**Battery-electric crop-spraying multirotor drone, 10 litres**

**Who and why**
- Farm contractors spray small, wet or steep plots that tractors can't enter. They run the machines daily and repair them themselves, often beside the field.
- Yearly volume: 3,000.

**Flying and spraying**
- Carries 10 litres of spray, including suspended powders that wear and clog.
- Take-off mass below 30 kg.
- Peak lift at least 1.6 times the full weight, for gusts and climbing.
- At least 8 minutes in the air at full weight, with a fifth of the charge left.
- Delivers at least 1.5 litres a minute over a swath of at least 2.5 m.
- Droplet size is changed from the ground station, without changing parts.
- Trim hardly shifts as the tank empties.

**Size and ground handling**
- Ready to fly, passes a 2.0 m gate and fits under a 0.5 m van shelf.
- Stands full on a 10 degree slope and clears 50 mm stubble.
- Takes full-tank touchdowns at 0.5 m/s, also with one corner first.

**Turnaround and repair**
- One person changes the energy store and takes the tank out from above, without tools.
- The filler accepts a filling gun 50 mm across.
- Parts worn by the liquid are changed at the field with hand keys.
- A crashed rotor station is swapped as a unit, without soldering at the field.

**Environment**
- Air up to 40 °C, dust, light rain, its own spray mist and a daily rinse with fresh water.

The designer's answer:

**What the brief comes to**

I plan for 26.5 kg at take-off: 16.5 kg ready to fly and 10 kg of liquid. A hover then needs 26.5 × 9.81 = 260 N. The hard cases are peak thrust at the arm roots, one corner touching down first, and a long full-weight hover in hot air.

**1. Four large rotors**

With 206 mm between blade tips, six rotors inside a 2.0 m square could be only about 0.55 m across, 1.4 m² in all. Four of 790 mm give 1.96 m², so they hover on less power. The rotors stand 996 mm apart and the machine spans 996 + 790 = 1,786 mm. Six could survive a dead motor; four can't. Whether the buyer can live with losing a machine that way is still to be asked; in any case it mustn't come down on anyone. The flight controller therefore keeps it below 10 m above the ground and 6 m/s, inside a fence that the pilot sets at least 30 m from anyone, himself included. When one motor dies, it stops the other three within 0.2 s. Until then they could add up to 3 × 123 / 16.5 × 0.2 = 4.5 m/s to an empty machine. The fall from 10 m takes 1.4 s, so it lands within about 10.5 × 1.6 = 17 m on level ground; the rest is for slopes, wind and sliding. Both functions are to be tested before release.

**2. Arms that meet in the nose**

Arms crossing in the middle would block the tank's way up. All four therefore end in sockets round the front of an open bay: short front arms at 33 degrees from the cross axis, long rear ones at 56. The liquid's centre lies about 8 mm from the rotors' centre, so emptying shifts the moment by only 10 × 9.81 × 0.008 = 0.8 N m. The battery stands behind the tank; pumps, electronics and frame plates balance it from the nose.

The tank hangs between the skids. On top of the frame a tank of this shape, 316 mm tall without its neck, would end above 0.6 m.

**3. Arm tubes sized at their roots**

Each rotor pulls up to 123 N. A rear arm leaves its socket 716 mm from the rotor axis, so its root sees 88 N m. A 35 × 1.5 tube has a section modulus of 1,268 mm³: 69 MPa. The front lever is 467 mm, and 35 × 1 gives 65 MPa. The alloy yields at about 240 MPa, so both carry peak thrust; fatigue where the clamps' edges rub the tubes isn't shown yet and needs an endurance test. No hole lies outside the clamps.

Carbon tube of the same walls would save about 0.4 kg of the 0.9 kg in the arms. The mass target doesn't need it, and 6061-T6 takes clamping and drilling simply. Sockets between two 3 mm plates grip about 50 mm of each arm; lock screws stop the arms turning.

**4. Direct-drive lift motors**

A hover asks 65 N of each rotor. The ideal power is 65 N × 7.4 m/s = 480 W. At 73% rotor efficiency that is about 655 W, or 2.5 N m at 2,500 rpm. A geared motor could be smaller but adds teeth and oil to a dusty machine. I choose an 85 × 12 mm outrunner rated 2.5 N m, 5 N m peak. **The full hover uses its whole continuous rating**, which makes cooling the first thing to test.

Two 6902 bearings carry the 15 mm shaft. Thrust passes from a circlip through the lower bearing, the outer spacer and the upper bearing's outer ring to a lip in the cast base. Its 123 N is small beside the bearings' static rating of over 2 kN. The motor mount's narrowest section sees about 23 MPa.

**5. A 44.4 V battery that lifts straight out**

Hover takes 4 × 17 = 68 A. Half the voltage would double that and the copper with it. Twelve cells of 16 Ah give 16 × 0.8 / 68 h = 11.3 minutes; pumps and discs can take 5 A more, which leaves 10.5. A 12 Ah pack would give only 7.9 minutes at the same current, and the 189 A peak (4 × 2,100 W / 44.4 V) would load it at 16 times its capacity; here it is 12.

A shaft 50 mm deep, with 0.4 mm of play a side, guides the battery onto its socket and keeps it upright. One latch holds it. The charge lamps face the tank, so they are read with the battery out.

**6. Liquid that touches no pump mechanism**

Gear and diaphragm pumps put powder on gears or valves. Two peristaltic pumps wet only a 9 × 6 tube, which the operator replaces. Each pump serves the two atomizers on its side. At an estimated 2.0 ml a turn and 500 rpm, both give 2.0 litres a minute.

A 1.2 mm orifice at each atomizer shares the flow. At 0.5 l/min the jet runs at 7.4 m/s and takes at least 27 kPa; a 20 degree tilt over 996 mm adds only 3.3 kPa.

**7. A spinning disc under each rotor**

Pressure nozzles tie droplet size to flow. A 54 mm disc sets it by speed, up to 16,000 rpm. Placed on the rotor axes, the discs use the downwash to spread the spray and need no boom.

**8. Legs that give**

The legs are flat 28 × 12 × 2.5 tubes that bend across their thin side. The skids stand 472 mm apart. Even with the centre of mass at the very top, 406 mm up, the machine would tip sideways only at atan(236 / 406) = 30 degrees.

**9. Heat and water kept apart**

Each pod holds its speed controller, whose heat sink has its fins outside in the wash. The shells have no gaskets. All boards get a coat of lacquer with their sockets masked, and soldered joints get theirs after soldering. Pods have four drains, and the pumps stand in a tray that drains through the belly.

**Making, at 3,000 machines a year**
- Canopy, belly and pods: moulded PC-ABS, painted. Ribs, bosses and screw wells come with the mould; walls need draft, and notches lean 3 degrees where mould halves shut on each other.
- Shoes, liner, pump housings, antenna clamps: PA6-GF30, with their main inside corners rounded.
- Frame plates and deck: laser-cut 6061-T6, tapped. Crossbeam and pump brackets: 5052, which bends more tightly.
- Arm sockets and motor mounts: sawn from extruded profiles, then machined, so each starts from one constant section.
- Motor bases, bells and heat sinks: die-cast A380; bearing, shaft and magnet seats are turned.
- Tank: blow-moulded HDPE with its shoulder, finger pockets and neck formed in.
- Bought: motor cores, propellers, atomizer and pump motors, bearings, cells, connectors, radar, radio, antennas and hose fittings.

**Leads and hoses**
- Power leads, CAN cable and spray hose run inside each arm. Plugs and a push-in hose joint at the root let a whole station come off.
- Main battery leads run through ducts under the side beams.
- Antenna leads are tied outside the rear arms, which therefore need no holes there.

**Assembly**
1. Build each motor, pod top, mount, arm and controller on the bench; solder the arm's leads and lacquer the joints there.
2. Stack plates, sockets, beams and front legs. Insert the arms, level the motors, fit the lock screws, then tighten the frame nuts, which close the sockets.
3. Add crossbeam, rear legs, skids, latch, battery socket, ducts and liner.
4. Fit main hub, radar, antennas, drip tray, pumps and spray hub.
5. Close the pods with their atomizers; fit deck, radio and flight controller.
6. Drop in the tank and set its catches. Fit belly, canopy, propellers and battery.

For service, two screws free a pump from its tray. The deck reaches 14 mm over each pump, so canopy, flight controller and deck come off first.

**Check against the brief**
- 10 litres: met, about 10.4 to the neck. Powders may clog the 1.2 mm orifices; to be tested.
- Below 30 kg: met by estimate, 26.5 kg; to be weighed.
- Lift 1.6 times weight: 4 × 123 / 260 = 1.9 by calculation; thrust to be tested.
- 8 minutes with reserve: 10.5 calculated with the spray running; to be flown.
- 1.5 l/min and 2.5 m swath: 2.0 l/min estimated; both to be tested.
- Droplet size from the ground: met in principle by disc speed; spectrum to be tested.
- Steady trim: met for the liquid, whose moment changes by 0.8 N m; whole balance to be weighed.
- 2.0 m gate: met, 1,786 mm. 0.5 m shelf: met, about 406 mm.
- 10 degree slope: met against tipping. 50 mm stubble: met with the tank empty, 62 mm under it; how far its 2 mm floor sags when full is to be measured.
- 0.5 m/s touchdown: to be tested, one corner first included. I estimate that the legs stay straight to about 0.7 m/s on an even landing; harder ones bend them for good. One leg takes about a quarter of that energy, so with the whole mass on it, it would bend from about 0.7 / 2 = 0.35 m/s. The share that a first corner really carries must be worked out before release, and the legs' section enlarged if it is too much.
- Battery and tank out from above without tools: met. The tank's catches, coupling and probe plug are undone by hand.
- 50 mm filling gun: met, the neck is 56 mm inside.
- Worn parts changed with hand keys: met for pump tubes, whose spares are supplied with their fittings already crimped on, but slow because the deck comes off first. The orifice elbow is glued in, and the spray disc is pressed on behind an E-clip, which no hand key undoes. Both are therefore changed with the complete atomizer, whose screws lie inside the pod. Spares must be supplied that way; that job is to be tested at the field.
- Rotor station swapped without soldering: met, as a complete arm. On a rear arm, the antennas and the leads tied to it are freed first. Repairing the arm itself needs the bench.
- 40 °C, mist, dust and rinsing: to be tested. Motor heat and ungasketed shells are the weak spots.

design.py (build123d, millimetres) builds the pieces and their assembly, and ends with product, the parts list, where each made piece names the folder of its shop programs. Part 1 of 4:

FILE: design.py
"""Crop-spraying quadcopter, 10 litres: four direct-drive rotors, four spinning-disc atomizers, two peristaltic pumps."""

import functools
import math

from build123d import *


# Rotors and arms. The nose points to -y; each arm runs out at its angle from the x axis.
ROTOR = 498
ARM_Z = 276
FRONT_ANGLE, REAR_ANGLE = 33, 56
ARM_D, ARM_WALLS = 35, (1, 1.5)
ARM_BORE = 35.15  # of the slit clamps, which take drawn and anodised tube of 35 +-0.1
FRONT_ARM, REAR_ARM = 497, 747
ARM_END = -19  # along an arm, x is measured outward from the motor's axis
ANTENNA_X = -443
LOCK_HOLE, BUSH_WALL, BUSH_L = 3.2, 1.5, 8
COLLAR_D, COLLAR_BORE, COLLAR_L, FRONT_COLLAR_X, REAR_COLLAR_X = 41, 34.5, 44, -421, -630
PROP_ANGLES = (-60, -90, 68, -47)

# Holes for screws: ISO 273 clearance, and pilots for thread-forming screws.
CLEAR = {2.5: 2.9, 3: 3.4, 4: 4.5, 5: 5.5}
PILOT = {2.9: 2.3, 3.5: 2.8}
E_CLIP = {2.3: (6, 0.6), 4: (9, 0.7)}  # DIN 6799 by groove: outside diameter and thickness

# Mouldings: the lean of notches where the mould's halves shut on each other, and the radius at the roots of bosses, ribs and lugs.
SHUT_OFF, ROOT_R = 3, 0.8

# Canopy: y, crown height, then (x, z) of the hood's edge, the valley, the shoulder and the belt.
SKIN = 2.2
CANOPY_ROWS = [
    (-390, 333, (57, 332), (63, 328), (68, 325), (71, 317)),
    (-365, 349, (60, 347), (70, 336), (82, 331), (91, 307)),
    (-335, 367, (63, 364), (77, 346), (96, 340), (111, 294)),
    (-300, 385, (66, 382), (82, 357), (106, 351), (128, 280)),
    (-260, 399, (69, 396), (87, 368), (112, 362), (139, 276)),
    (-220, 406, (72, 403), (90, 376), (114, 372), (144, 276)),
    (-180, 406, (74, 403), (92, 381), (114, 378), (145, 276)),
    (-148, 401, (75, 398), (93, 383), (113, 380), (144, 276)),
    (-120, 380, (75, 377), (93, 363), (116, 360), (142, 276)),
    (-90, 359, (75, 356), (93, 342), (123, 339), (140, 276)),
    (-30, 355, (75, 352), (93, 338), (125, 335), (137, 276)),
    (60, 352, (75, 349), (93, 335), (125, 332), (133, 276)),
    (156, 349, (75, 346), (93, 332), (125, 329), (130, 276)),
]
CANOPY_BLENDS = (5, 3, 8)
BAY_OPENING = [(72, -166, 6), (98, -146, 8), (106, -112, 20), (106, 200, 3)]

# Belly: y, floor height, then (x, z) of the floor's edge, the chine and the belt.
FLOOR_Z = 195
BELLY_ROWS = [
    (-390, FLOOR_Z, (26, FLOOR_Z), (40, 208), (71, 317)),
    (-365, FLOOR_Z, (44, FLOOR_Z), (61, 209), (91, 307)),
    (-335, FLOOR_Z, (65, FLOOR_Z), (88, 210), (111, 294)),
    (-300, FLOOR_Z, (83, FLOOR_Z), (114, 211), (128, 280)),
    (-260, FLOOR_Z, (90, FLOOR_Z), (126, 212), (139, 276)),
    (-220, FLOOR_Z, (91, FLOOR_Z), (130, 213), (144, 276)),
    (-180, FLOOR_Z, (91, FLOOR_Z), (132, 213), (145, 276)),
    (-148, FLOOR_Z, (91, FLOOR_Z), (132, 213), (144, 276)),
    (-90, FLOOR_Z, (91, FLOOR_Z), (130, 213), (140, 276)),
    (-50, FLOOR_Z, (91, FLOOR_Z), (128, 213), (138, 276)),
]
BELLY_BLENDS = (6, 6)
NOSE, CHIN = (-386, 315), (-343, FLOOR_Z)
BELT = [(-400, 321), (-292, ARM_Z), (-62, ARM_Z), (-30, 298), (140, 298), (150, 340)]  # (y, z) of the seam and the tails' lower edge
BELLY_END = [(-147, 180), (-146, 200), (-70, 254), (-66, 300)]
LEG_SLOT = (-22, 41, 222)  # to either side of a front arm's axis, and its floor
SIDE_SCREW, TAIL_SCREW = (-312, 274), (105, 310)  # (y, z)
TAB_W, TAB_T, TAB_SET = 6.4, 7, 1.4
BELLY_POSTS = [(52, -298), (103, -168)]

# Centre frame: two plates with the arm sockets between them
PLATE_T = 3
SOCKET_L, SOCKET_W, SOCKET_H, SOCKET_BOLT, SLIT = 50, 60, 42, (17, 24), 1.6
TOP_Z, UNDER_Z = ARM_Z + SOCKET_H / 2 + PLATE_T, ARM_Z - SOCKET_H / 2 - PLATE_T
PLATE_EDGE = [(92, -271, 6), (125, -220, 6), (125, -112, 6), (73, -78, 4), (32, -138, 6)]
TOP_NOSE, BOTTOM_NOSE = (44, -351, 8), (50, -318, 8)
PLATE_WINDOW = [(38, -235, 8), (72, -188, 8), (72, -148, 8)]
HANG, DECK_RISE, BOARD_RISE, STUD_L = 35, 55, 6, 6  # hexagon spacers
CRUSH_D, CRUSH_WALL, CRUSH_HOLE = 8, 1.4, 8.1  # sleeves that keep the bolts from crushing beams and legs
DECK_T, DECK_POSTS = 3, [(12, -244), (92, -172)]
DECK_EDGE = [(32, -256, 5), (32, -200, 5), (76, -196, 5), (99, -178, 5), (99, -163, 5)]
DECK_EYE, DECK_EYE_D, DECK_TIE, TIE_HOLE = (62, -180), 20, (4.5, -199), 4

# Side beams, rear crossbeam, liner and ducts round the bay.
BEAM_X, BEAM_W, BEAM_H, BEAM_WALL, BEAM_Y = 113, 15, 20, 1.5, (-230, 158)
BEAM_Z = TOP_Z + BEAM_H / 2
CORE_W, CORE_H, CORE_START = 11.6, 16.6, -24  # a bar in each beam gives the screws their depth
LINER_T, LINER_Z, LINER_END, LINER_GAP, LINER_SCREWS = 2.5, 272, 119, 1, (-12, 45, 92)
SHAFT_GAP, SHAFT_LEAD = 0.4, (1, 4)  # the liner's shaft for the battery: play to each side, and its lead-in
RIM_Z = TOP_Z + BEAM_H + LINER_T
CROSS_T, CROSS_H, CROSS_R, CROSS_Y, CROSS_CORNER, CROSS_START, CROSS_BOLTS = 4, 62, 5, 205, 42, 122, (131, 146)
CROSS_TIES = (50, 150, 267)  # x in the back, y in the sides, and z of the holes for cable ties
DUCT_W, DUCT_H, DUCT_WALL, DUCT_Y, DUCT_SCREWS, DUCT_ACCESS = 18, 20, 1, (42, 96), (54, 84), 7

# Landing gear. A leg's path is (run, z) from its outer bolt, in the plane that it splays in.
LEG_W, LEG_T, LEG_WALL, LEG_R, LEG_BEND = 28, 12, 2.5, 4, 40
SKID_X, SKID_Z, SKID_D, SKID_WALL = 236, 15, 20, 1
REAR_LEG_ANGLE, REAR_LEG_TOP, REAR_LEG_BOLTS = 45, 320, (311, 289)
FRONT_HIP, FRONT_KNEE_Z, REAR_HIP_Z, REAR_KNEE_Z, LEG_END_Z = 27, 84, 262, 83, 41
SHOE_R, SHOE_WALL, SHOE_TOP, SHOE_L, SHOE_SEAT, SHOE_SCREW_Y, SHOE_BOLT_Z = 22, 2.5, 62, 95, 27, 40, 52
SHOE_FILLET, SHOE_ROOT, SHOE_RELIEF = 1.2, 1, 0.6  # the relief is a round groove about the seat of the leg's sawn end
SLEEVE_D, SLEEVE_BORE, SLEEVE_L = 30, 24.5, 44

# Motor pod, about the motor's axis and the arm's. Rows are (depth from the parting, centre x, radius).
POD_WALL = 2
POD_TOP_ROWS = [(-3, 11, 62.2), (6, 11, 61.7), (13, 11, 60.7), (19, 8, 57), (25, 4, 52.5), (31, 1, 49.3), (39, 0, 48)]
POD_BOTTOM_ROWS = [(-3, 11, 62.2), (6, 11, 61.7), (14, 11, 60.7), (26, 9, 56.5), (40, 6, 47.5), (52, 3, 37)]
POD_NECK = [(-88, 21.5, 21, 18), (-68, 25, 23, 19), (-50, 34.5, 27, 18), (-20, 48, 29, 18)]  # x, half width, height, corner radius
POD_X, POD_DECK, POD_FLOOR = POD_TOP_ROWS[0][1], POD_TOP_ROWS[-1][0], -POD_BOTTOM_ROWS[-1][0]
LUG_ANGLES, LUG_REACH, LUG_W, LUG_H, LUG_SCREW, LUG_VENT = (75, -75), 75, 24, 16, 64, (7, 10)
NECK_SCREW = (-36, -28)
POD_OPENING, POD_SCREW_R = 39, 42.5
LENS_H, LENS_ANGLE, LENS_R = 20, 52, 62
HOSE_HOLE, LEAD_HOLE, LEAD_COLLAR = ((3, -27), 9), 14, 7
POD_DRAINS, POD_DRAIN_D = [(-22, -18), (-22, 18), (21, -24), (21, 24)], 5
FIN_BAY = (30, 36)  # the recess in which the heat sink's fins stand in the rotor's wash: where it starts, and its half width

# Lift motor
BELL_D, BELL_Z, BELL_TOP, BELL_EDGE, PROP_Z = 96, 46, 67.5, 0.3, 72
FOOT_Z, FOOT_T, FOOT_R, MOTOR_PCD = 22, 6, 26, 42
FLANGE_T, VENTS, VENT_H, BASE_WINDOW = 3, 24, 3, (31, 40, 30)
BEARING = (15, 28, 7)  # 6902
BEARING_SEAT = 27.98  # 28 N7: it still grips when the casting is 60 K warmer
BEARING_TOP, SPIGOT_Z, BASE_TOP, LIP_D = 61, 62, 64, 25
JOURNAL = 14.99  # 15 g6: the inner rings slide, so that the wave washer preloads them
WAVE_D, WAVE_BORE, WAVE_T, WAVE_FREE = 19, 15.4, 0.25, 1.5
STATOR_D, STATOR_BORE, STATOR_Z, STATOR_H, SLOTS, WINDING = 85, 33, 47, 12, 36, 3
RING_D, RING_H, MAGNETS, AIR_GAP = 93, 14, 42, 0.5
HUB_D, HUB_T, SHAFT_HEAD, SHAFT_PRESS, PILOT_D = 38, 7, (18, 2), 0.06, 10
CIRCLIP = (14.3, 1.1)  # DIN 471 groove for a 15 mm shaft
PROP_PCD, PROP_HUB_D, PROP_HUB_T, PRESSURE_T = 28, 40, 8, 2
# Blade: radius, chord, lead of the nose, thickness, pitch angle, height.
BLADE = [(12, 27, 13, 6, 0, 4), (40, 27, 13, 7, 5, 5), (65, 38, 16, 7, 17, 7), (95, 54, 20, 7, 21, 8), (130, 61, 23, 7, 18, 8), (180, 59, 22, 6, 14, 8),
         (235, 52, 19, 5, 11, 8), (295, 43, 15, 4, 9, 8), (345, 33, 12, 3, 7, 8), (380, 22, 7, 2.2, 6, 8), (395, 13, 2, 1.5, 6, 8)]

# Motor mount and speed controller
CLAMP_X, CLAMP_D, TABLE_END, TABLE_W, TABLE_T, TABLE_FORK = -49, 42, 42, 46, 4, (27, 22)
EAR_Y, EAR_Z, PINCH_Y, PINCH_X, LOCK_X = 30, (-6, 9), 25, (-42, -26), -34
TABLE_Z = FOOT_Z - TABLE_T
BOARD_T, BOARD_HOLE = 1.6, 3.2
ESC_DROP, ESC_POSTS = 40, [(0, -18), (0, 18), (36, -18), (36, 18)]
ESC_Z = TABLE_Z - ESC_DROP - BOARD_T
ESC_EDGE = [(-18, -42, 4), (-1, -50, 2), (-1, -25, 4), (24, -25, 4), (24, -53, 2), (45, -42, 8), (58, -15, 8), (58, 15, 8), (45, 42, 8), (24, 53, 8), (-1, 52, 8), (-18, 42, 4)]
SINK_X, SINK_W, SINK_T, SINK_FINS, PAD_T = 18, 46, 3, (10, 7.2, 2.8, 13), 1  # fins: count, pitch, thickness, height
ROOF_X, ROOF_R, ROOF_T, FIN_DRAFT = 8, 51.5, 2.5, 2.8  # the sink's round end roofs the pod's recess
PAD_SIZE, PAD_HOLE, PAD_WASHER = (47, 48), 6.2, (6, 3.2, 0.8)
SINK_Z = ESC_Z - PAD_WASHER[2]

# Atomizer
CUP_D, CUP_WALL, CUP_FLOOR, CUP_END, CUP_EAR = 35, 2, -93, -114, 22
SPIN_D, SPIN_L, SPIN_SHAFT, SPIN_FLAT, SPIN_SCREW, SEAL = 24, 26, 3, 1, 8, (7, 2)
SEAL_WASHER, WEEP_D = (4.8, 2.5, 0.5), 3
ELBOW_Z, ELBOW_Y, ELBOW_TOP, ELBOW_STEM = -104, -27, -88, 5
ORIFICE = 1.2  # shares a pump's flow evenly between its two atomizers at any tilt
DISC_D, DISC_Z, DISC_RIBS, DISC_PRESS = 54, -121, 18, 0.1
DISC_CLIP_Z, WEEP_Z = DISC_Z - 4.7, CUP_FLOOR + WEEP_D / 2 + 0.1

# Antennas on the rear arms.
SADDLE_L, SADDLE_T, SADDLE_BOLT, SADDLE_GAP, TOWER_D, TOWER_H, TOWER_T, ANTENNA_STUD = 38, 3, 25, 0.3, 33, 42, 2.5, 10
RTK_ANTENNA, LINK_ANTENNA = (24, 48), (17, 66)
LEAD_TUNNEL = (3.5, 25)  # width and height of its roof; the leads run outside the arm, which has no hole where it bends

# Peristaltic pumps, each about its own axis, with its ports toward +x
PUMP_X, PUMP_Y, PUMP_Z = 45, -272, 328
RACE_R, PUMP_WALL, PUMP_H, PUMP_END, PUMP_PCD = 22, 3, 25, 30, 20
PUMP_BOSSES, PUMP_CORED = [(24.5, 0), (-19, 19), (-19, -19)], 17
TUBE_D, TUBE_BORE, TUBE_Z, TUBE_END, TUBE_STOP = 9, 6, 14, 62, (13, 4)
ROLLER_D, ROLLER_BORE, ROLLER_L, ROLLER_PIN = 12, 6.9, 14, (4, 18)
ROLLER_BUSH = (7, 4.04, 12)  # a stock 4 x 7 x 12 oil-filled bearing, pressed into each roller
ROLLER_ORBIT = 13.6  # with all play taken up, the tube's two 1.5 mm walls are pinched to 2.5
CARRIER_LOBE, CARRIER_T, CARRIER_H, PUMP_SHAFT, PUMP_FLAT = 4.3, 3, 10.2, 6, 2.5
CARRIER_RECESS, PIN_POCKET = (10, 1.8), 2
CARRIER_CLIP_Z = TUBE_Z + CARRIER_H - CARRIER_RECESS[1] + 0.2
GEAR_MOTOR, PUMP_PILOT, COVER_T = (28, 53), 10, 2.5
BRACKET_T, BRACKET_W, BRACKET_FOOT, BRACKET_TOP, BRACKET_SCREW = 2, 46, 21, 18, (13, 18)
TEE_L, TEE_PITCH, UNION_L, BARB_L, HOSE_CLIP = 20, 10, 16, 11, (9.8, 8.8, 5)

# The tray under pumps and hose joints, and its drain through the belly
DRIP_T, DRIP_H, DRIP_EDGE = 1.5, 6.5, [(69, -300, 4), (69, -246, 4), (PUMP_X + 3, -246, 2), (PUMP_X + 3, -184, 4), (15.6, -184, 4), (15.6, -250, 2)]
DRAIN, DRAIN_D, DRAIN_WALL, DRAIN_SPIGOT, DRAIN_L = (0, -263), 16, 1, 14, 106
BRACKET_Z = TOP_Z + DRIP_T

# Electronics
# Where leads are soldered into the boards: the middle of each row of holes, and its angle.
ESC_SUPPLY, ESC_PHASES = ((17, 29), 0), ((47, 0), 90)
HUB_LEADS, BMS_LEADS = [((-62, -149), 0), ((62, -149), 180)], [((-28, -3), 270), ((28, -3), 90), ((36, 18), 0)]
LEAD_ROWS = {"pack": (2, 14, 5.6), "main": (2, 14, 4.4), "arm": (2, 12, 3.75), "phase": (3, 8.8, 3)}  # holes, pitch, diameter
HOVER_AMPS, CLIMB_AMPS, PUMP_AMPS = 17, 24, 0.7  # of one lift motor at 1 and at 1.25 g, and of one pump
HUB_Z = UNDER_Z - HANG - BOARD_T
HUB_EDGE, HUB_POSTS = [(38, -248, 5), (80, -190, 5), (80, -137, 5)], [(24, -242), (40, -142)]
SPRAY_Y, SPRAY_SIZE, SPRAY_POSTS = -324, (84, 44), (37, 17)
FC_Y, FC_SIZE, FC_POSTS, DAMPER = -228, (86, 50), (24, 20.5), (8, 8)
FC_COVER_L, FC_COVER_IN, FC_COVER_T, FC_FINS = 58, (29, 6), 2, (7, 5.2, 1.4, 7)
RADIO_Y, RADIO_SIZE, RADIO_SCREW = -180, (70, 30, 16), 25
RADIO_JACKS, RADIO_PORT, SMA = (-5, 5), (-28, -4), (6.35, 6)  # SMA jacks 1/4-36, and a JST GH socket
RADAR_Y, RADAR_SIZE, RADAR_SCREW = -298, (46, 40), 30

# Tank
TANK_HALF, TANK_Y, TANK_Z, TANK_CLEAR, TANK_R, TANK_WALL = 99, (-131, 88), (62, 358), 36.5, 10, 2  # 10.4 litres to the neck
TANK_SUMP, TANK_CROWN = 9, 2.2
SHOULDER, SHOULDER_Y, SHOULDER_R, TANK_BEAD, TANK_BEAD_Y = 6, (-68, 82), 6, 2.4, (-16, 70)
TANK_GRIP = ((-48, 38), (340, 364), 20)  # a pocket for the fingers in each side: y, z and depth
CATCH_Y, CATCH_OFF, CATCH_GROOVE = -95, 12, (34, 10, 8)  # the turn buttons stand so far off the tank, and reach into grooves
CATCH, CATCH_TAIL, CATCH_FIN = (18, 16, 4), 9, (2.6, 12)
CATCH_SPRING, CATCH_GAP = (8, 4.2, 0.2, 0.45), 0.3  # a disc spring DIN 2093 C 8 presses with 33 N under each catch's screw head
NECK_D, NECK_Y, NECK_Z, NECK_H = 60, 0, 378, 18
DETENT = (11.4, 0.4)  # a ridge under each lug: where it starts, and its height
BAYONET_RISE, BAYONET_DROP, BAYONET_W = 1.7, 6, 28
CAP_WALL, CAP_H, CAP_RIBS, CAP_HOOK, VENT_D = 2, 16, 12, (0.3, 2.3, 40), 8
GASKET_D, GASKET_BORE, GASKET_T, GASKET_FITTED = 62, 50, 3, 2
OUTLET, LEVEL_PORT, OUTLET_Z = (0, -106), (-28, -84), 367
PORT_D, STEM_D, GROMMET_LIP, PROBE_SOCKET = 16, 12, 1.5, (8, 13, 7)  # the socket: M8, its reach and height

# Battery.
BATTERY_Y, TUB_SIZE, TUB_Z, TUB_R, TUB_DRAFT, CASE_T = 132, (166, 78), 131, 8, 0.8, 2.2
TRAY_Z, CASE_R = RIM_Z + CASE_T, CASE_T / 2
TUB_FEET = 13  # in from the tub's sides
HEAD_HALF, HEAD_Y, HEAD_CORNER, HEAD_SHOULDER, HEAD_TOP, HEAD_BEVEL = 89, (91, 180), 11, 375, 386, 9
PORCH_HALF, PORCH_Y, PORCH_TOP, LEDGE = 52, 201, 366, 3.7
GRIP, HANDLE, HANDLE_SCREW = (96, 62, 29), (128, 14, 4), 58
BUTTON, BUTTON_D, BUTTON_L = (-64, 158), 12, 14
BUMPER, BUMPER_Z, PANEL, PANEL_Z = (14, 24, 3), 362, (116, 22, 1.5), 339
GAUGE_X = (-15, -5, 5, 15)
PACK, FOAM_T, BMS_SIZE = (74, 65, 180), 6, (116, 70)
PACK_TOP = TUB_Z + CASE_T + PACK[2]
INLET_SIZE, INLET_SCREWS, PLUG_NOSE, PLUG_SCREW = (70, 22, 32), (26, (298, 314)), (52, 10, 18), 42
INLET_Y = CROSS_Y - CROSS_T - INLET_SIZE[1] / 2
LATCH_W, LATCH_T, LATCH_Z, LATCH_SCREW, BARB, THUMB_SHELF, LATCH_LEAD = 24, 3, (263, 345), (6, 270), 3, 12, (10, 1.8)
GUARD, GUARD_RISE = (64, 12, 3), 8  # stops the latch just past its release


def cos(angle):
    return math.cos(math.radians(angle))


def sin(angle):
    return math.sin(math.radians(angle))


def tan(angle):
    return math.tan(math.radians(angle))


def polar(r, angles):
    return [(r * cos(a), r * sin(a)) for a in angles]


def both(points):
    """The points and their mirror images across x = 0, in order round an outline."""
    return [*points, *[(-p[0], *p[1:]) for p in reversed(points) if p[0]]]


def outline(corners):
    """A closed wire in the XY plane through (x, y) or (x, y, corner radius)."""
    points, pieces = [Vector(*c[:2]) for c in corners], []
    for before, here, after, corner in zip(points[-1:] + points, points, points[1:] + points, corners):
        if len(corner) < 3 or not corner[2]:
            pieces.append((here, None, here))
            continue
        u, v = (before - here).normalized(), (after - here).normalized()
        half = u.get_angle(v) / 2
        a, b = (here + w * (corner[2] / tan(half)) for w in (u, v))
        pieces.append((a, Edge.make_three_point_arc(a, here + (u + v).normalized() * corner[2] * (1 / sin(half) - 1), b), b))
    edges = []
    for (_, arc, end), (start, _, _) in zip(pieces, pieces[1:] + pieces):
        edges += ([arc] if arc else []) + ([Edge.make_line(end, start)] if (end - start).length > 1e-6 else [])
    return Wire(edges)


def prism(corners, start, end, axis="Z"):
    """An outline drawn out along an axis; its corners are (x, y) for Z, (y, z) for X and (x, z) for Y."""
    plane, way = {"Z": (Plane.XY.offset(start), (0, 0, 1)), "X": (Plane.YZ.offset(start), (1, 0, 0)), "Y": (Plane.XZ.offset(-start), (0, 1, 0))}[axis]
    return Solid.extrude(plane * Face(outline(corners)), Vector(way) * (end - start))


def turned(corners, at=(0, 0), angle=360):
    """A profile of (r, z) or (r, z, corner radius) revolved about an upright axis."""
    return Solid.revolve(Pos(*at) * (Plane.XZ * Face(outline(corners))), angle, Axis((*at, 0), (0, 0, 1)))


def rod(d, start, end, d_end=None):
    """A cylinder, or a cone, from one point to another."""
    way = Vector(end) - Vector(start)
    plane = Plane(start, z_dir=way)
    return Solid.make_cone(d / 2, d_end / 2, way.length, plane) if d_end else Solid.make_cylinder(d / 2, way.length, plane)


def post(d, at, z0, z1, draft=0):
    """An upright pin that is d across at z0 and narrows toward z1 by the draft."""
    return rod(d, (*at, z0), (*at, z1), draft and d - 2 * abs(z1 - z0) * tan(draft))


def oblong(x0, x1, y0, y1, r=0, grow=0):
    r = r and r + grow
    return [(x0 - grow, y0 - grow, r), (x1 + grow, y0 - grow, r), (x1 + grow, y1 + grow, r), (x0 - grow, y1 + grow, r)]


def stack(*levels):
    """A solid with straight sides through outlines at heights: (z, corners), ..."""
    return Solid.make_loft([Pos(0, 0, z) * outline(corners) for z, corners in levels], ruled=True)


def block(x0, x1, y0, y1, z0, z1, r=0, draft=0):
    """A box with upright corners of radius r that narrows from z0 toward z1 by the draft."""
    if not draft:
        return prism(oblong(x0, x1, y0, y1, r), z0, z1)
    return stack((z0, oblong(x0, x1, y0, y1, r)), (z1, oblong(x0, x1, y0, y1, r, -abs(z1 - z0) * tan(draft))))


def corner_edges(shape, hollow=True, least=30):
    """The inside (hollow) or outside corners of a solid at which its faces turn by more than the least angle."""
    sides = {}
    for face in shape.faces():
        for edge in face.edges():
            sides.setdefault(edge, []).append(face)
    normals = {edge: [face.normal_at(edge @ 0.5) for face in faces] for edge, faces in sides.items() if len(faces) == 2}
    return [edge for edge, (m, n) in normals.items() if m.get_angle(n) > least and (m.cross(n).dot(edge % 0.5) < 0) == hollow]


def round_end(solid, r, toward=(0, 0, -1)):
    """The solid with the rim of its floor, or of another end, rounded."""
    return solid.fillet(r, solid.faces().sort_by(Axis((0, 0, 0), toward))[-1].edges())


def even(rows, count):
    """Rows of numbers at even steps of the first, on curves that pass through the given rows and never overshoot."""
    rates = [[(v - u) / (b[0] - a[0]) for u, v in zip(a, b)] for a, b in zip(rows, rows[1:])]
    slopes = [rates[0], *([2 * p * q / (p + q) if p * q > 0 else 0 for p, q in zip(a, b)] for a, b in zip(rates, rates[1:])), rates[-1]]
    out = []
    for i in range(count):
        s = rows[0][0] + (rows[-1][0] - rows[0][0]) * i / (count - 1)
        k = min(sum(row[0] <= s for row in rows), len(rows) - 1) - 1
        h = rows[k + 1][0] - rows[k][0]
        t = (s - rows[k][0]) / h
        out.append([(1 + 2 * t) * (1 - t) ** 2 * a + t * (1 - t) ** 2 * h * p + t * t * (3 - 2 * t) * b + t * t * (t - 1) * h * q
                    for a, b, p, q in zip(rows[k], rows[k + 1], slopes[k], slopes[k + 1])])
    return out


def creased(rows, blends, inset, count):
    """A symmetric body along Y whose facets meet in blended creases. It lies inset inside the rows and runs on past the belt."""
    grid = [[Vector(0, r[0], r[1]), *(Vector(x, r[0], z) for x, z in zip(r[2::2], r[3::2]))]
            for r in even([(y, z, *(v for p in points for v in p)) for y, z, *points in rows], count)]
    inward = 1 if grid[0][0].Z > grid[0][-1].Z else -1
    sections = []
    for k, row in enumerate(grid):
        runs = [b - a for a, b in zip(grid[max(k - 1, 0)], grid[min(k + 1, count - 1)])]
        normals = [Vector((b - a).Z, 0, (a - b).X).normalized() * inward for a, b in zip(row, row[1:])]
        points = []
        for p, run, m, n in zip(row, runs, [Vector(0, 0, -inward), *normals], [Vector(0, 0, -inward), *normals[1:], normals[-1]]):
            way = (m + n).normalized()
            points.append(p + way * (inset * math.hypot(1, run.dot(way) / run.Y) / way.dot(n)))
        reach = [0, *(min(b, 0.42 * (q - p).length, 0.42 * (r - q).length) for b, p, q, r in zip(blends, points, points[1:], points[2:])), 0]
        points[-1] += (points[-1] - points[-2]).normalized() * (8 + 2 * inset)
        points = [Vector(-p.X, p.Y, p.Z) for p in points[:0:-1]] + points
        reach = reach[:0:-1] + reach
        edges, last, middle = [], points[0], len(points) // 2
        for i in (i for i in range(1, len(points) - 1) if i != middle):
            a, b = (points[i] + (points[j] - points[i]).normalized() * reach[i] for j in (i - 1, i + 1))
            edges += [Edge.make_bezier(last, points[middle], a) if i == middle + 1 else Edge.make_line(last, a), Edge.make_bezier(a, points[i], b)]
            last = b
        sections.append(Wire([*edges, Edge.make_line(last, points[-1]), Edge.make_line(points[-1], points[0])]))
    return Solid.make_loft(sections)


@functools.cache
def canopy_body(inset=0):
    y, z = NOSE
    nose = [(y + inset - 3, z - 60), (y + inset + 0.6, z + 10 - inset / 3, 20 - inset), (y + inset + 85, z + 120 - inset / 3), (200, z + 120), (200, z - 60)]
    return creased(CANOPY_ROWS, CANOPY_BLENDS, inset, 37) & prism(nose, -170, 170, "X")


@functools.cache
def belly_body(inset=0):
    lean = (CHIN[0] - NOSE[0]) / (CHIN[1] - NOSE[1])
    face = [(NOSE[0] + lean * (z - NOSE[1]) + inset * math.hypot(1, lean), z) for z in (340, 180)]
    return creased(BELLY_ROWS, BELLY_BLENDS, inset, 23) & prism([*face, (0, 180), (0, 340)], -170, 170, "X")


def below_belt(lift=0, reach=200):
    """All that lies under the seam between canopy and belly."""
    line = [(y, z + lift) for y, z in BELT]
    return prism([(-500, line[0][1]), *line, (260, line[-1][1]), (260, 100), (-500, 100)], -reach, reach, "X")


@functools.cache
def pod_body(side, inset=0):
    """The upper (1) or lower (-1) half of a motor pod with its neck and lugs; an inset body reaches past the parting."""
    rows = POD_TOP_ROWS if side > 0 else POD_BOTTOM_ROWS
    rows = even([*rows[:-1], (rows[-1][0] + 3, *(b + 3 * (b - a) / (rows[-1][0] - rows[-2][0]) for a, b in zip(rows[-2][1:], rows[-1][1:])))], 15)
    depth, circles = rows[-1][0] - 3 - inset, []
    for k, (z, x, r) in enumerate(rows):
        a, b = rows[max(k - 1, 0)], rows[min(k + 1, len(rows) - 1)]
        r -= inset * math.hypot(1, (b[2] - a[2]) / (b[0] - a[0]))
        circles.append(Wire([Edge.make_three_point_arc(*((x + end * u, end * v, side * z) for u, v in ((0, -r), (r, 0), (0, r)))) for end in SIDES]))
    neck = [(x, both([(w - inset, -3 * side), (w - 1 - inset, side * (h - inset), r - inset)])) for x, w, h, r in POD_NECK]
    neck = Solid.make_loft([Plane.YZ.offset(x + inset) * outline(corners) for x, corners in neck], ruled=True)
    lugs = [Rot(0, 0, a) * block(40, LUG_REACH - inset, inset - LUG_W / 2, LUG_W / 2 - inset, -3 * side, side * (LUG_H - inset), 6 - inset, 5) for a in LUG_ANGLES]
    end, low = POD_NECK[0][0] + inset + 0.1, -side * bool(inset)
    return Solid.make_loft(circles).fuse(neck, *lugs) & prism([(end, low), (120, low), (120, side * depth), (end + depth * tan(1), side * depth)], -120, 120, "Y")


def blade_section(r, chord, lead, thick, pitch, rise, hand):
    """A cambered aerofoil across X at radius r; lead is how far its nose lies ahead of the blade's axis."""
    def point(t, side):
        high = side * 5 * thick * (0.2969 * math.sqrt(t) - 0.126 * t - 0.3516 * t ** 2 + 0.2843 * t ** 3 - 0.08 * t ** 4) + 0.12 * chord * (t * (1 - t) - 0.2)
        along = lead - t * chord
        return Vector(r, hand * (along * cos(pitch) - high * sin(pitch)), rise + along * sin(pitch) + high * cos(pitch))
    steps = (0.03, 0.12, 0.3, 0.55, 0.8, 1)
    points = [point(t, 1) for t in reversed(steps)] + [point(0, 0)] + [point(t, -1) for t in steps]
    return Wire([Edge.make_spline(points, parameters=list(range(13))), Edge.make_line(points[-1], points[0])])


def flatted(d, flat, z0, z1):
    """A shaft with a flat at that distance from its axis."""
    return post(d, (0, 0), z0, z1) & block(-d, flat, -d, d, z0, z1)


def finned(fins, root):
    """Corners of a row of fins that stand on the height root, from right to left."""
    count, pitch, thick, high = fins
    middles = [pitch * ((count - 1) / 2 - k) for k in range(count)]
    return [p for y in middles for p in ((y + thick / 2, root), (y + thick / 2, root + high, 0.5), (y - thick / 2, root + high, 0.5), (y - thick / 2, root))]


def corners_of(x, y):
    return [(-x, -y), (x, -y), (x, y), (-x, y)]


def on_skin(body, spot, side):
    """The plane that touches a shell's side at (y, z), its z axis pointing out."""
    point, normal = max(body.find_intersection_points(Axis((0, *spot), (1, 0, 0))), key=lambda hit: hit[0].X)
    return Plane((side * point.X, point.Y, point.Z), z_dir=(side * normal.X, normal.Y, normal.Z))


@functools.cache
def side_seats():
    return [on_skin(belly_body(), SIDE_SCREW, side) for side in SIDES]


@functools.cache
def tail_seats():
    return [on_skin(canopy_body(), TAIL_SCREW, side) for side in SIDES]


def through(seat, d, depth):
    return rod(d, seat.origin + seat.z_dir, seat.origin - seat.z_dir * depth)


def bay_opening():
    return stack((280, both([(x - 1, y + 1, r) for x, y, r in BAY_OPENING])), (430, both([(x + 2, y - 2, r) for x, y, r in BAY_OPENING])))


def behind_belly(reach=170):
    return prism([*BELLY_END, (30, BELLY_END[-1][1]), (30, BELLY_END[0][1])], -reach, reach, "X")


def lens_sector(side, play=0):
    """The wedge of a pod half that the lens takes; it narrows away from the parting."""
    wedge = lambda x: [(x, 0), *[(x + 120 * cos(a), 120 * sin(a)) for a in (-LENS_ANGLE, LENS_ANGLE)]]
    return stack((0 if play else -side / 2, wedge(POD_X + play)), (side * (LENS_H / 2 - play), wedge(POD_X + 0.6 + play)))


def tank_plan(grow=0, crown=0, r=0):
    """The outline of the tank, whose front corners follow the rear arms. A crown draws the ends in toward the sides."""
    half, front, back = TANK_HALF + grow, TANK_Y[0] - grow, TANK_Y[1] + grow
    y_at = lambda x: ROTOR + (TANK_CLEAR - grow) / cos(REAR_ANGLE) - (ROTOR - x) * tan(REAR_ANGLE)
    corner = front + crown / 3
    side = [((corner - y_at(0)) / tan(REAR_ANGLE), corner, r), (half, y_at(half), r), (half, back - crown, r)]
    return both([(0, front), *side, (0, back)] if crown else side)


def tank_top(x):
    return TANK_Z[1] - TANK_CROWN * abs(x) / TANK_HALF


def tank_side(y, grow=0):
    """Where the tank's slanting side lies at y."""
    return ROTOR - (TANK_CLEAR - grow) / sin(REAR_ANGLE) - (ROTOR - y) / tan(REAR_ANGLE)


def side_loft(*levels):
    """A solid with straight sides through outlines (y, z) at places along x: (x, corners), ..."""
    return Solid.make_loft([Plane.YZ.offset(x) * outline(corners) for x, corners in levels], ruled=True)


def tank_head(inset):
    """Half of the tank's wider top, whose flat shoulder lies on the liner ahead of and behind the liquid's centre."""
    front, back, half, top = SHOULDER_Y[0] + inset, SHOULDER_Y[1] - inset, TANK_HALF + SHOULDER - inset, NECK_Z - inset
    corner = front + TANK_CROWN
    with BuildPart() as head:
        add(prism([(0, front), (tank_side(corner, -inset) + SHOULDER, corner), (half, tank_plan(-inset)[1][1]), (half, back - TANK_CROWN), (0, back)], LINER_Z, top + 1))
        add(prism([(0, LINER_Z - 1), (2 * half, LINER_Z - 1), (2 * half, top - 2 * TANK_CROWN), (0, top)], -200, 200, "Y"), mode=Mode.INTERSECT)
        fillet([e for e in head.edges() if e.center().X > 1 and e.center().Z > LINER_Z + 1], SHOULDER_R - inset)
        seat, mouth = RIM_Z + inset, LINER_GAP + 1
        add(stack((seat - 0.7, tank_plan(mouth - 20)), (seat + 0.35, tank_plan(mouth + 10)), (top + 1, tank_plan(mouth + 10))), mode=Mode.INTERSECT)
    return head.part


def tank_pockets(inset):
    """The grip and the catch's groove in one side of the tank."""
    ys, zs, deep = TANK_GRIP
    side, (length, high, groove) = TANK_HALF + SHOULDER, CATCH_GROOVE
    slot = lambda grow: oblong(CATCH_Y - length / 2, CATCH_Y + length / 2, RIM_Z - 0.4, RIM_Z + high, 4.5, inset + grow)
    pockets = [side_loft((side - deep - inset, oblong(*ys, *zs, 8, inset - 1)), (side + 1, oblong(*ys, *zs, 8, inset))),
               side_loft(*((tank_side(CATCH_Y) + 30 * grow, slot(grow)) for grow in SIDES)) - prism(tank_plan(-groove - inset), LINER_Z, NECK_Z)]
    return [pocket.fillet(r + inset, min(pocket.faces(), key=lambda face: face.normal_at().X).edges()) for pocket, r in zip(pockets, (4, 2))]


@functools.cache
def tank_body(inset=0, neck=NECK_H):
    """The tank with its head and neck, and the beads that snap under the liner."""
    low, high, half = TANK_Z[0] + inset, TANK_Z[1] - inset, TANK_HALF - inset
    head, pockets = tank_head(inset), tank_pockets(inset)
    with BuildPart() as body:
        add(prism(tank_plan(-inset, TANK_CROWN)[:5], low - 1, high + 1))
        add(prism([(0, low), (2 * TANK_HALF, low + 2 * TANK_SUMP), (2 * TANK_HALF, high - 2 * TANK_CROWN), (0, high)], -200, 200, "Y"), mode=Mode.INTERSECT)
        fillet([e for e in body.edges() if e.center().X > 1], TANK_R - inset)
        add(head)
        fillet([e for e in body.edges(Select.NEW) if e.center().Y < 0 and e.center().Z > RIM_Z + 5], 2 + inset)
        add(side_loft(*((half + x, oblong(*TANK_BEAD_Y, LINER_Z - 14, LINER_Z + 0.8, 6, inset * (1 - math.sqrt(2)) - x)) for x in (-1, TANK_BEAD))))
        add(pockets, mode=Mode.SUBTRACT)
        fillet(body.edges(Select.NEW), 3 - inset)
        mirror(about=Plane.YZ)
        r, flare, top = NECK_D / 2 - inset, NECK_Z + 2 - inset * tan(22.5), NECK_Z + neck + inset
        add(turned([(0, flare - 8), (r + 8, flare - 8), (r, flare, 1 + inset), (r, top), (0, top)], (0, NECK_Y)))
        if not inset:
            # Two lugs for the quarter-turn cap, whose hooks click in behind the ridges.
            ledge, crest, (start, ridge) = NECK_Z + NECK_H - BAYONET_DROP, r + BAYONET_RISE, DETENT
            ring = turned([(0, ledge - 1), (crest, ledge - 1), (crest, ledge + 1.6), (r - 0.5, ledge + 2.6), (0, ledge + 2.6)])
            end = BAYONET_W / 2
            lug = ring & prism([(-end, ledge), (start, ledge), (start + 0.6, ledge - ridge), (start + 1, ledge - ridge), (end, ledge), (end, ledge + 3), (-end, ledge + 3)], 1, NECK_D, "X")
            with Locations((0, NECK_Y)), PolarLocations(0, 2):
                add(lug)
    return body.part


def head_plan(grow=0):
    """The outline of the battery's head, with its cut corners."""
    half, front, back, cut = HEAD_HALF + grow, HEAD_Y[0] - grow, HEAD_Y[1] + grow, HEAD_CORNER + 0.6 * grow
    return both([(half - cut, front, 2), (half, front + cut, 2), (half, back - cut, 2), (half - cut, back, 2)])


def head_body(inset=0):
    """The battery's head with the porch over its plug and the well under its handle."""
    lean = lambda z: -inset - (z - TRAY_Z) * tan(1)
    foot, middle = TRAY_Z - bool(inset), sum(HEAD_Y) / 2
    head = stack((foot, head_plan(lean(foot))), (HEAD_SHOULDER - inset / 3, head_plan(lean(HEAD_SHOULDER))), (HEAD_TOP - inset, head_plan(-HEAD_BEVEL - inset / 2)))
    porch = block(inset - PORCH_HALF, PORCH_HALF - inset, middle, PORCH_Y - inset, foot, PORCH_TOP - inset, 5 - inset, 1)
    wells = [round_end(block(-x - inset, x + inset, middle - y - inset, middle + y + inset, HEAD_TOP + 1, HEAD_TOP - deep - inset, 4 + inset, 2), r + inset)
             for x, y, deep, r in ((GRIP[0] / 2, GRIP[1] / 2, GRIP[2], CASE_R), (HANDLE[0] / 2 + 1, HANDLE[1] / 2 + 1, HANDLE[2], ROOT_R))]
    with BuildPart() as body:
        add([head, round_end(porch, CASE_R + CASE_T - inset, (0, 0, 1))])
        fillet(corner_edges(body.part), CASE_R + inset)
        add(wells, mode=Mode.SUBTRACT)
        if inset:
            fillet([e for e in corner_edges(body.part, False) if e.center().Z > PORCH_TOP], ROOT_R)  # the bevel's creases and the roots of the wells
    return body.part


def tub_plan(z, grow=0):
    """The outline of the battery's tapered tub at a height."""
    x, y = (size / 2 + grow + (z - RIM_Z) * tan(TUB_DRAFT) for size in TUB_SIZE)
    return z, oblong(-x, x, BATTERY_Y - y, BATTERY_Y + y, TUB_R + grow)


def tub_body(inset=0, top=RIM_Z):
    return round_end(stack(tub_plan(top, -inset), tub_plan(TUB_Z + inset, -inset)), CASE_R + CASE_T - inset)


def battery_shaft(grow=0):
    """The room in the liner that guides the battery onto its socket and holds it upright."""
    gap, (wide, deep) = SHAFT_GAP + grow, SHAFT_LEAD
    return stack(tub_plan(LINER_Z, gap), tub_plan(RIM_Z - deep, gap), tub_plan(RIM_Z, gap + wide))


def liner_ring(grow, top=RIM_Z, bottom=LINER_Z):
    """The tank's outline, grown, and flaring upward by the liner's draft."""
    grown = lambda z: LINER_GAP + grow + (z - LINER_Z) / (RIM_Z - LINER_Z)
    return stack(*((z, tank_plan(grown(z), r=TANK_R + grown(z))) for z in (bottom, top)))


def pump_plan(grow=0):
    """The race with the straight run to the ports."""
    r, end = RACE_R + grow, PUMP_END - PUMP_WALL + grow
    return [(-r, -r, r), (end, -r), (end, r), (-r, r, r)]


def leg_path(rear):
    """Corners (run, z) of a leg's centre line."""
    if rear:
        run = (SKID_X - REAR_HIP.X) / cos(REAR_LEG_ANGLE)
        return [(0, REAR_LEG_TOP), (0, REAR_HIP_Z), (run, REAR_KNEE_Z), (run, LEG_END_Z)]
    run, top = (SKID_X - BEAM_X) / cos(FRONT_ANGLE), UNDER_Z - LEG_T / 2
    return [(-2 * SOCKET_BOLT[0] - 9, top), (FRONT_HIP, top), (run, FRONT_KNEE_Z), (run, LEG_END_Z)]


def leg_holes(rear):
    """(point on the centre line, direction, diameter, depth) of a leg's cross holes."""
    path = leg_path(rear)
    tops = [((0, 0, z), (-1, 0, 0)) for z in REAR_LEG_BOLTS] if rear else [((x, 0, path[0][1]), (0, 0, 1)) for x in (0, -2 * SOCKET_BOLT[0])]
    return [*((*top, *size) for top in tops for size in ((CLEAR[5], LEG_T + 3), (CRUSH_HOLE, LEG_T / 2))), ((path[-1][0], 0, SHOE_BOLT_Z), (-1, 0, 0), CLEAR[4], LEG_T + 3)]


def socket_x(angle):
    """Where a socket's middle lies along its arm, so that its outer bolt also holds the side beam."""
    return -(ROTOR - BEAM_X + SOCKET_BOLT[1] * sin(angle)) / cos(angle) - SOCKET_BOLT[0]


def at(place, *point):
    """A point of a sub-assembly, in the product's frame."""
    return [round(v, 3) for v in (place * Pos(*point)).position]


def way(place, *direction):
    return [round(v, 6) for v in (place * Pos(*direction)).position - place.position]


def facing(point, direction):
    return Plane(point, z_dir=direction).location


# Places. Rotors count from the aircraft's front right, through front left and rear left, to rear right.
SIDES = (-1, 1)
DIAGONALS = (45, 135, 225, 315)
FLIP = Rot(180, 0, 0)
PODS = [Pos(x * ROTOR, y * ROTOR, ARM_Z) * Rot(0, 0, angle)
        for x, y, angle in ((-1, -1, 180 + FRONT_ANGLE), (1, -1, -FRONT_ANGLE), (1, 1, REAR_ANGLE), (-1, 1, 180 - REAR_ANGLE))]
SOCKETS = [pod * Pos(socket_x(angle), 0, 0) for pod, angle in zip(PODS, (FRONT_ANGLE, FRONT_ANGLE, REAR_ANGLE, REAR_ANGLE))]
FRAME_BOLTS = [tuple(at(socket, x, y, 0)[:2]) for socket in SOCKETS for x, y in corners_of(*SOCKET_BOLT)]
BEAM_BOLTS = sorted(y for x, y in FRAME_BOLTS if abs(x - BEAM_X) < 0.01)
LOCK_SCREWS = [tuple(at(socket, 0, 0, 0)[:2]) for socket in SOCKETS]
CROSS_X = BEAM_X - BEAM_W / 2
REAR_HIP = Vector(CROSS_X - CROSS_CORNER / 2, CROSS_Y - CROSS_CORNER / 2) + Vector(cos(REAR_LEG_ANGLE), sin(REAR_LEG_ANGLE)) * LEG_T / 2
FRONT_LEGS = [Pos(s * BEAM_X, BEAM_BOLTS[0], 0) * Rot(0, 0, 90 - s * (90 + FRONT_ANGLE)) for s in SIDES]
REAR_LEGS = [Pos(s * REAR_HIP.X, REAR_HIP.Y, 0) * Rot(0, 0, 90 - s * (90 - REAR_LEG_ANGLE)) for s in SIDES]
FOOT_Y = (BEAM_BOLTS[0] - (SKID_X - BEAM_X) * tan(FRONT_ANGLE), REAR_HIP.Y + (SKID_X - REAR_HIP.X) * tan(REAR_LEG_ANGLE))
SKID_L = round(FOOT_Y[1] - FOOT_Y[0] - 2 * SHOE_SEAT - 1)
SKID_SCREW = (FOOT_Y[1] - FOOT_Y[0]) / 2 - SHOE_SCREW_Y
PUMPS = [Plane((s * PUMP_X, PUMP_Y, PUMP_Z), x_dir=(0, 1, 0), z_dir=(-s, 0, 0)).location for s in SIDES]
CATCHES = [Pos(s * tank_side(CATCH_Y), CATCH_Y, RIM_Z) * Rot(0, 0, 90 + s * REAR_ANGLE) * Pos(-CATCH_OFF, 0, 0) for s in SIDES]
BRACKETS = [Pos(s * PUMP_X, PUMP_Y, BRACKET_Z) * Rot(0, 0, 90 - s * 90) for s in SIDES]
BRACKET_SCREWS = both([(PUMP_X + BRACKET_SCREW[0], PUMP_Y + s * BRACKET_SCREW[1]) for s in SIDES])
SPRAY_SCREWS = [(x, SPRAY_Y + y) for x, y in corners_of(*SPRAY_POSTS)]
FC_SCREWS = [(x, FC_Y + y) for x, y in corners_of(*FC_POSTS)]
RADIO_SCREWS, RADAR_SCREWS = both([(RADIO_SCREW, RADIO_Y)]), both([(RADAR_SCREW, RADAR_Y)])
TOP_TAPS = [*both(DECK_POSTS), *BRACKET_SCREWS, *SPRAY_SCREWS]
BOTTOM_TAPS = [*both(HUB_POSTS), *RADAR_SCREWS, *both(BELLY_POSTS)]
POD_SCREWS = [*polar(LUG_SCREW, LUG_ANGLES), NECK_SCREW]
HOOK_Z = -GASKET_FITTED - BAYONET_DROP
DECK_Z = TOP_Z + DECK_RISE
FC_Z = DECK_Z + DECK_T + DAMPER[1]


# ---- Shells ----

def arm_notches():
    return [pod * rod(COLLAR_D + 1, (-380, 0, 0), (-720, 0, 0)) for pod in PODS]


def canopy_moulding():
    with BuildPart() as canopy:
        add(canopy_body())
        add([canopy_body(SKIN), below_belt(), bay_opening()], mode=Mode.SUBTRACT)
        add(arm_notches(), mode=Mode.SUBTRACT)
        # Tabs that hang inside the belly for the side screws, and ribs that bear on the side beams
        inner = []
        for seat in side_seats():
            upright = Plane(seat.origin, x_dir=(seat.z_dir.X, seat.z_dir.Y, 0), z_dir=(0, 0, 1))
            tab = upright * block(-TAB_SET - TAB_T, -TAB_SET, -TAB_W / 2, TAB_W / 2, -4, 60, 0, -0.6)
            inner.append(tab - seat * block(-6, 6, -6, 6, -SKIN - 0.05, 5))
        inner += [block(*sorted((s * (BEAM_X + BEAM_W / 2 + 0.3), s * 140)), y - 0.6, y + 0.6, TOP_Z + 1, 340, 0, -0.6) for s in SIDES for y in (TAIL_SCREW[0] - 4, TAIL_SCREW[0] + 4)]
        room = canopy_body(SKIN / 3).fuse(below_belt())
        add([part & room for part in inner])
    return canopy.part


def make_canopy():
    with BuildPart() as canopy:
        add(canopy_moulding())
        add([through(seat, PILOT[2.9], 12) for seat in side_seats()] + [through(seat, CLEAR[3], 4) for seat in tail_seats()], mode=Mode.SUBTRACT)
    return canopy.part


def belly_wells(grow):
    """The wells for the screws under the belly"""
    well = Rot(0, 0, 90) * post(7 + 2 * grow, (0, 0), UNDER_Z - HANG - SKIN + grow, FLOOR_Z - 5, -1.5)
    return [Pos(spot) * well for spot in both(BELLY_POSTS)]


def leg_slots():
    """The openings through which a front arm and its leg leave the belly."""
    return [pod * block(-480, -380, *sorted(side * y for y in LEG_SLOT[:2]), LEG_SLOT[2] - ARM_Z, 30, 0, -SHUT_OFF) for side, pod in zip(SIDES, PODS)]


def belly_moulding():
    with BuildPart() as belly:
        add(belly_body())
        room = belly_body(SKIN).cut(*belly_wells(SKIN)).solid()
        # The chin's corners and the roots of the wells are rounded inside.
        roots = [e for e in corner_edges(room, False) if e.center().Y < BELLY_END[0][0] and e.center().Z < ARM_Z]
        add(room.fillet(SKIN / 2, roots), mode=Mode.SUBTRACT)
        add(below_belt(), mode=Mode.INTERSECT)
        add([behind_belly(), *belly_wells(0)], mode=Mode.SUBTRACT)
        add(leg_slots(), mode=Mode.SUBTRACT)
        add([pod * rod(COLLAR_D + 1, (-600, 0, 0), (-720, 0, 0)) for pod in PODS[2:]], mode=Mode.SUBTRACT)
        with BuildSketch(Plane.XY.offset(FLOOR_Z)):
            with Locations(*both(BELLY_POSTS)):
                Circle(CLEAR[3] / 2)
            with Locations((0, RADAR_Y)):
                RectangleRounded(RADAR_SIZE[0] + 1, RADAR_SIZE[1] + 1, 4.5)
            with Locations(DRAIN):
                Circle(DRAIN_D / 2 + 0.5)
        extrude(amount=UNDER_Z - HANG - FLOOR_Z, mode=Mode.SUBTRACT)
    return belly.part


def make_belly_cover():
    with BuildPart() as belly:
        add(belly_moulding())
        add([through(seat, CLEAR[3], 4) for seat in side_seats()], mode=Mode.SUBTRACT)
    return belly.part

def pod_openings(side):
    """The notches in a pod half's rim for arm, lens and vents."""
    vents = [Rot(0, 0, a) * block(LUG_REACH - 4, LUG_REACH + 2, -LUG_VENT[0] / 2, LUG_VENT[0] / 2, -side, side * LUG_VENT[1], 0, SHUT_OFF) for a in LUG_ANGLES]
    start, end = POD_NECK[0][0] - 1, POD_NECK[0][0] + 8
    mouth = rod(ARM_D + 0.4, (start, 0, 0), (end, 0, 0)) & block(start, 0, -ARM_D, ARM_D, -side, side * ARM_D, 0, SHUT_OFF)
    return [mouth, lens_sector(side), *vents]


def pod_shell(side, solid):
    """A pod half; solid is what stays standing inside it."""
    outside, inside = pod_body(side), pod_body(side, POD_WALL)
    outside = outside.fillet(ROOT_R, corner_edges(outside))
    inside = inside.fillet(ROOT_R, [e for e in corner_edges(inside, False) if side * e.center().Z > 0])
    return outside.cut(inside.cut(*solid)).cut(*pod_openings(side))


def make_pod_top():
    with BuildPart() as shell:
        add(pod_shell(1, [post(5.8, spot, -2, POD_DECK, -0.6) for spot in POD_SCREWS]))
        with BuildSketch(Plane.XY.offset(POD_DECK)):
            Circle(POD_OPENING)
            with Locations(*polar(POD_SCREW_R, DIAGONALS)):
                Circle(CLEAR[3] / 2)
        extrude(amount=-POD_WALL, mode=Mode.SUBTRACT)
        add([post(PILOT[2.9], spot, 0, 7.5) for spot in POD_SCREWS], mode=Mode.SUBTRACT)
    return shell.part


def pod_wells(grow):
    """The wells for the screws that close a pod"""
    return [post(6.4 + 2 * grow, spot, 1.5 * (grow - POD_WALL), POD_FLOOR, -1) for spot in POD_SCREWS]


def fin_bay(grow):
    """The recess for the heat sink's fins; its walls end just under the sink's roof."""
    x, y = FIN_BAY
    return block(x - grow, 100, -y - grow, y + grow, SINK_Z - SINK_T - ROOF_T - 0.2, POD_FLOOR - 1, 2 + grow, -1.5)


def lead_collar(grow):
    """A rim round the atomizer's lead hole, so that water leaves by the drains."""
    return post(LEAD_HOLE + 1.5 * grow, (0, 0), POD_FLOOR + LEAD_COLLAR, POD_FLOOR, -1.5)


def make_pod_bottom():
    with BuildPart() as shell:
        add(pod_shell(-1, [*pod_wells(POD_WALL), fin_bay(POD_WALL), lead_collar(POD_WALL)]))
        add([*pod_wells(0), fin_bay(0), lead_collar(0)], mode=Mode.SUBTRACT)
        with BuildSketch():
            with Locations(*POD_SCREWS):
                Circle(CLEAR[3] / 2)
        extrude(amount=-2 * POD_WALL, mode=Mode.SUBTRACT)
        with BuildSketch(Plane.XY.offset(POD_FLOOR)):
            with Locations(*POD_DRAINS):
                Circle(POD_DRAIN_D / 2)
            with Locations(HOSE_HOLE[0]):
                Circle(HOSE_HOLE[1] / 2)
            with Locations(*both([(CUP_EAR, 0)])):
                Circle(CLEAR[3] / 2)
        extrude(amount=2 * POD_WALL, mode=Mode.SUBTRACT)
    return shell.part


def make_lamp_lens():
    edge, inside = LENS_H / 2, LENS_R - 2.8
    with BuildPart() as lens:
        add(Pos(POD_X, 0) * Rot(0, 0, -90) * turned([(inside, 0), (inside + 0.2, -edge), (LENS_R - 0.7, -edge), (LENS_R, 0), (LENS_R - 0.7, edge), (inside + 0.2, edge)], angle=180))
        add(lens_sector(1, 0.05).fuse(lens_sector(-1, 0.05)), mode=Mode.INTERSECT)
    return lens.part


# ---- Frame ----

def frame_plate(nose, taps, locks):
    with BuildPart() as plate:
        with BuildSketch():
            add(Face(outline(both([nose, *PLATE_EDGE]))))
            add(Face(outline(both(PLATE_WINDOW))), mode=Mode.SUBTRACT)
            for spots, d in ((FRAME_BOLTS, CLEAR[5]), (taps, 3), (locks, CLEAR[3]), ([DRAIN], DRAIN_D + 1)):
                if spots:
                    with Locations(*spots):
                        Circle(d / 2, mode=Mode.SUBTRACT)
        extrude(amount=PLATE_T)
    return plate.part


def make_top_plate():
    return frame_plate(TOP_NOSE, TOP_TAPS, LOCK_SCREWS)


def make_bottom_plate():
    return frame_plate(BOTTOM_NOSE, BOTTOM_TAPS, [])


def make_deck():
    with BuildPart() as deck:
        with BuildSketch():
            add(Face(outline(both(DECK_EDGE))))
            for spots, d in (([*both(DECK_POSTS), *RADIO_SCREWS], CLEAR[3]), (FC_SCREWS, 3), (both([DECK_EYE]), DECK_EYE_D), (both([DECK_TIE]), TIE_HOLE)):
                with Locations(*spots):
                    Circle(d / 2, mode=Mode.SUBTRACT)
        extrude(amount=DECK_T)
    return deck.part


def socket_section():
    """The extruded outline of an arm socket: a ring between two bolt columns."""
    y, z, column = SOCKET_W / 2, SOCKET_H / 2, 2 * SOCKET_BOLT[1] - SOCKET_W / 2
    quarter = [(y, z, 1), (column, z, 0.5), (column, z - 9, 1.5), (8, z, 3)]
    return both([(p[0], -p[1], p[2]) for p in reversed(quarter)] + quarter)


def make_arm_socket():
    with BuildPart() as socket:
        with BuildSketch(Plane.YZ):
            add(Face(outline(socket_section())))
            Circle(ARM_BORE / 2, mode=Mode.SUBTRACT)
        extrude(amount=SOCKET_L / 2, both=True)
        chamfer(socket.faces().sort_by(Axis.X)[-1].inner_wires()[0].edges(), 0.5)
        with Locations((0, SOCKET_W / 2, 0)):
            Box(SOCKET_L, SOCKET_W / 2, SLIT, mode=Mode.SUBTRACT)
        with Locations(*corners_of(*SOCKET_BOLT)):
            Hole(CLEAR[5] / 2)
        add(post(3, (0, 0), 0, SOCKET_H), mode=Mode.SUBTRACT)
    return socket.part


def arm_holes(rear):
    """(x, side, diameter) of the holes for the lock screws in an arm's top (1) and bottom (-1); both lie inside clamps."""
    return [(LOCK_X, -1, LOCK_HOLE), (socket_x(REAR_ANGLE if rear else FRONT_ANGLE), 1, LOCK_HOLE)]


def arm(length, rear):
    with BuildPart() as tube:
        with BuildSketch(Plane.YZ.offset(ARM_END)):
            Circle(ARM_D / 2)
            Circle(ARM_D / 2 - ARM_WALLS[rear], mode=Mode.SUBTRACT)
        extrude(amount=-length)
        add([post(d, (x, 0), 0, side * ARM_D) for x, side, d in arm_holes(rear)], mode=Mode.SUBTRACT)
    return tube.part


def make_front_arm():
    return arm(FRONT_ARM, False)


def make_rear_arm():
    return arm(REAR_ARM, True)


def sleeve(d, bore, length):
    with BuildPart() as ring:
        with BuildSketch():
            Circle(d / 2)
            Circle(bore / 2, mode=Mode.SUBTRACT)
        extrude(amount=length)
    return ring.part


def make_arm_collar():
    return sleeve(COLLAR_D, COLLAR_BORE, COLLAR_L)


def arm_bush(rear):
    seat, flange = ARM_D / 2 - ARM_WALLS[rear], ARM_D / 2 - 0.2
    with BuildPart() as bush:
        add(turned([(seat - BUSH_WALL, -BUSH_L), (seat - 0.5, -BUSH_L), (seat, 1 - BUSH_L), (seat, 0), (flange, 0), (flange, 1), (seat - BUSH_WALL, 1, 1)]))
    return bush.part


def screw_holes():
    """(point on the beam's surface, direction, diameter, depth) of the holes that pass into its core; both fit either side."""
    x, z = BEAM_W / 2, BEAM_H / 2
    holes = [((0, y, z), (0, 0, -1), PILOT[3.5], 13) for y in LINER_SCREWS]
    holes += [((0, y, -z), (0, 0, 1), PILOT[2.9], 11) for y in DUCT_SCREWS]
    holes += [((x, y, 0), (-1, 0, 0), CLEAR[4], BEAM_W + 2) for y in CROSS_BOLTS]
    for side, seat in zip(SIDES, tail_seats()):
        start = seat.origin - Vector(side * BEAM_X, 0, BEAM_Z)
        holes.append((tuple(start - seat.z_dir * ((start.X - side * x) / seat.z_dir.X)), tuple(-seat.z_dir), PILOT[2.9], 8))
    return holes


def beam_holes():
    bolts = [((0, y, BEAM_H / 2), (0, 0, -1), d, deep) for y in BEAM_BOLTS for d, deep in ((CLEAR[5], BEAM_H + 2), (CRUSH_HOLE, 6))]
    return bolts + screw_holes()


def drilled(holes):
    return [rod(d, Vector(p) - Vector(v), Vector(p) + Vector(v) * deep) for p, v, d, deep in holes]


def make_side_beam():
    with BuildPart() as beam:
        with BuildSketch(Plane.XZ.offset(-BEAM_Y[1])):
            Rectangle(BEAM_W, BEAM_H)
            Rectangle(BEAM_W - 2 * BEAM_WALL, BEAM_H - 2 * BEAM_WALL, mode=Mode.SUBTRACT)
        extrude(amount=BEAM_Y[1] - BEAM_Y[0])
        add(drilled(beam_holes()), mode=Mode.SUBTRACT)
    return beam.part


def make_beam_core():
    with BuildPart() as core:
        with BuildSketch(Plane.XZ.offset(-BEAM_Y[1])):
            Rectangle(CORE_W, CORE_H)
        extrude(amount=BEAM_Y[1] - CORE_START)
        add(drilled(screw_holes()), mode=Mode.SUBTRACT)
    return core.part


def make_beam_sleeve():
    return sleeve(CRUSH_D, CRUSH_D - 2 * CRUSH_WALL, BEAM_H - BEAM_WALL)


def make_cable_duct():
    with BuildPart() as duct:
        with BuildSketch(Plane.XZ.offset(-DUCT_Y[1])):
            Rectangle(DUCT_W, DUCT_H)
            Rectangle(DUCT_W - 2 * DUCT_WALL, DUCT_H - 2 * DUCT_WALL, mode=Mode.SUBTRACT)
        extrude(amount=DUCT_Y[1] - DUCT_Y[0])
        add([post(d, (0, y), 0, z) for y in DUCT_SCREWS for d, z in ((CLEAR[3], DUCT_H), (DUCT_ACCESS, -DUCT_H))], mode=Mode.SUBTRACT)
    return duct.part
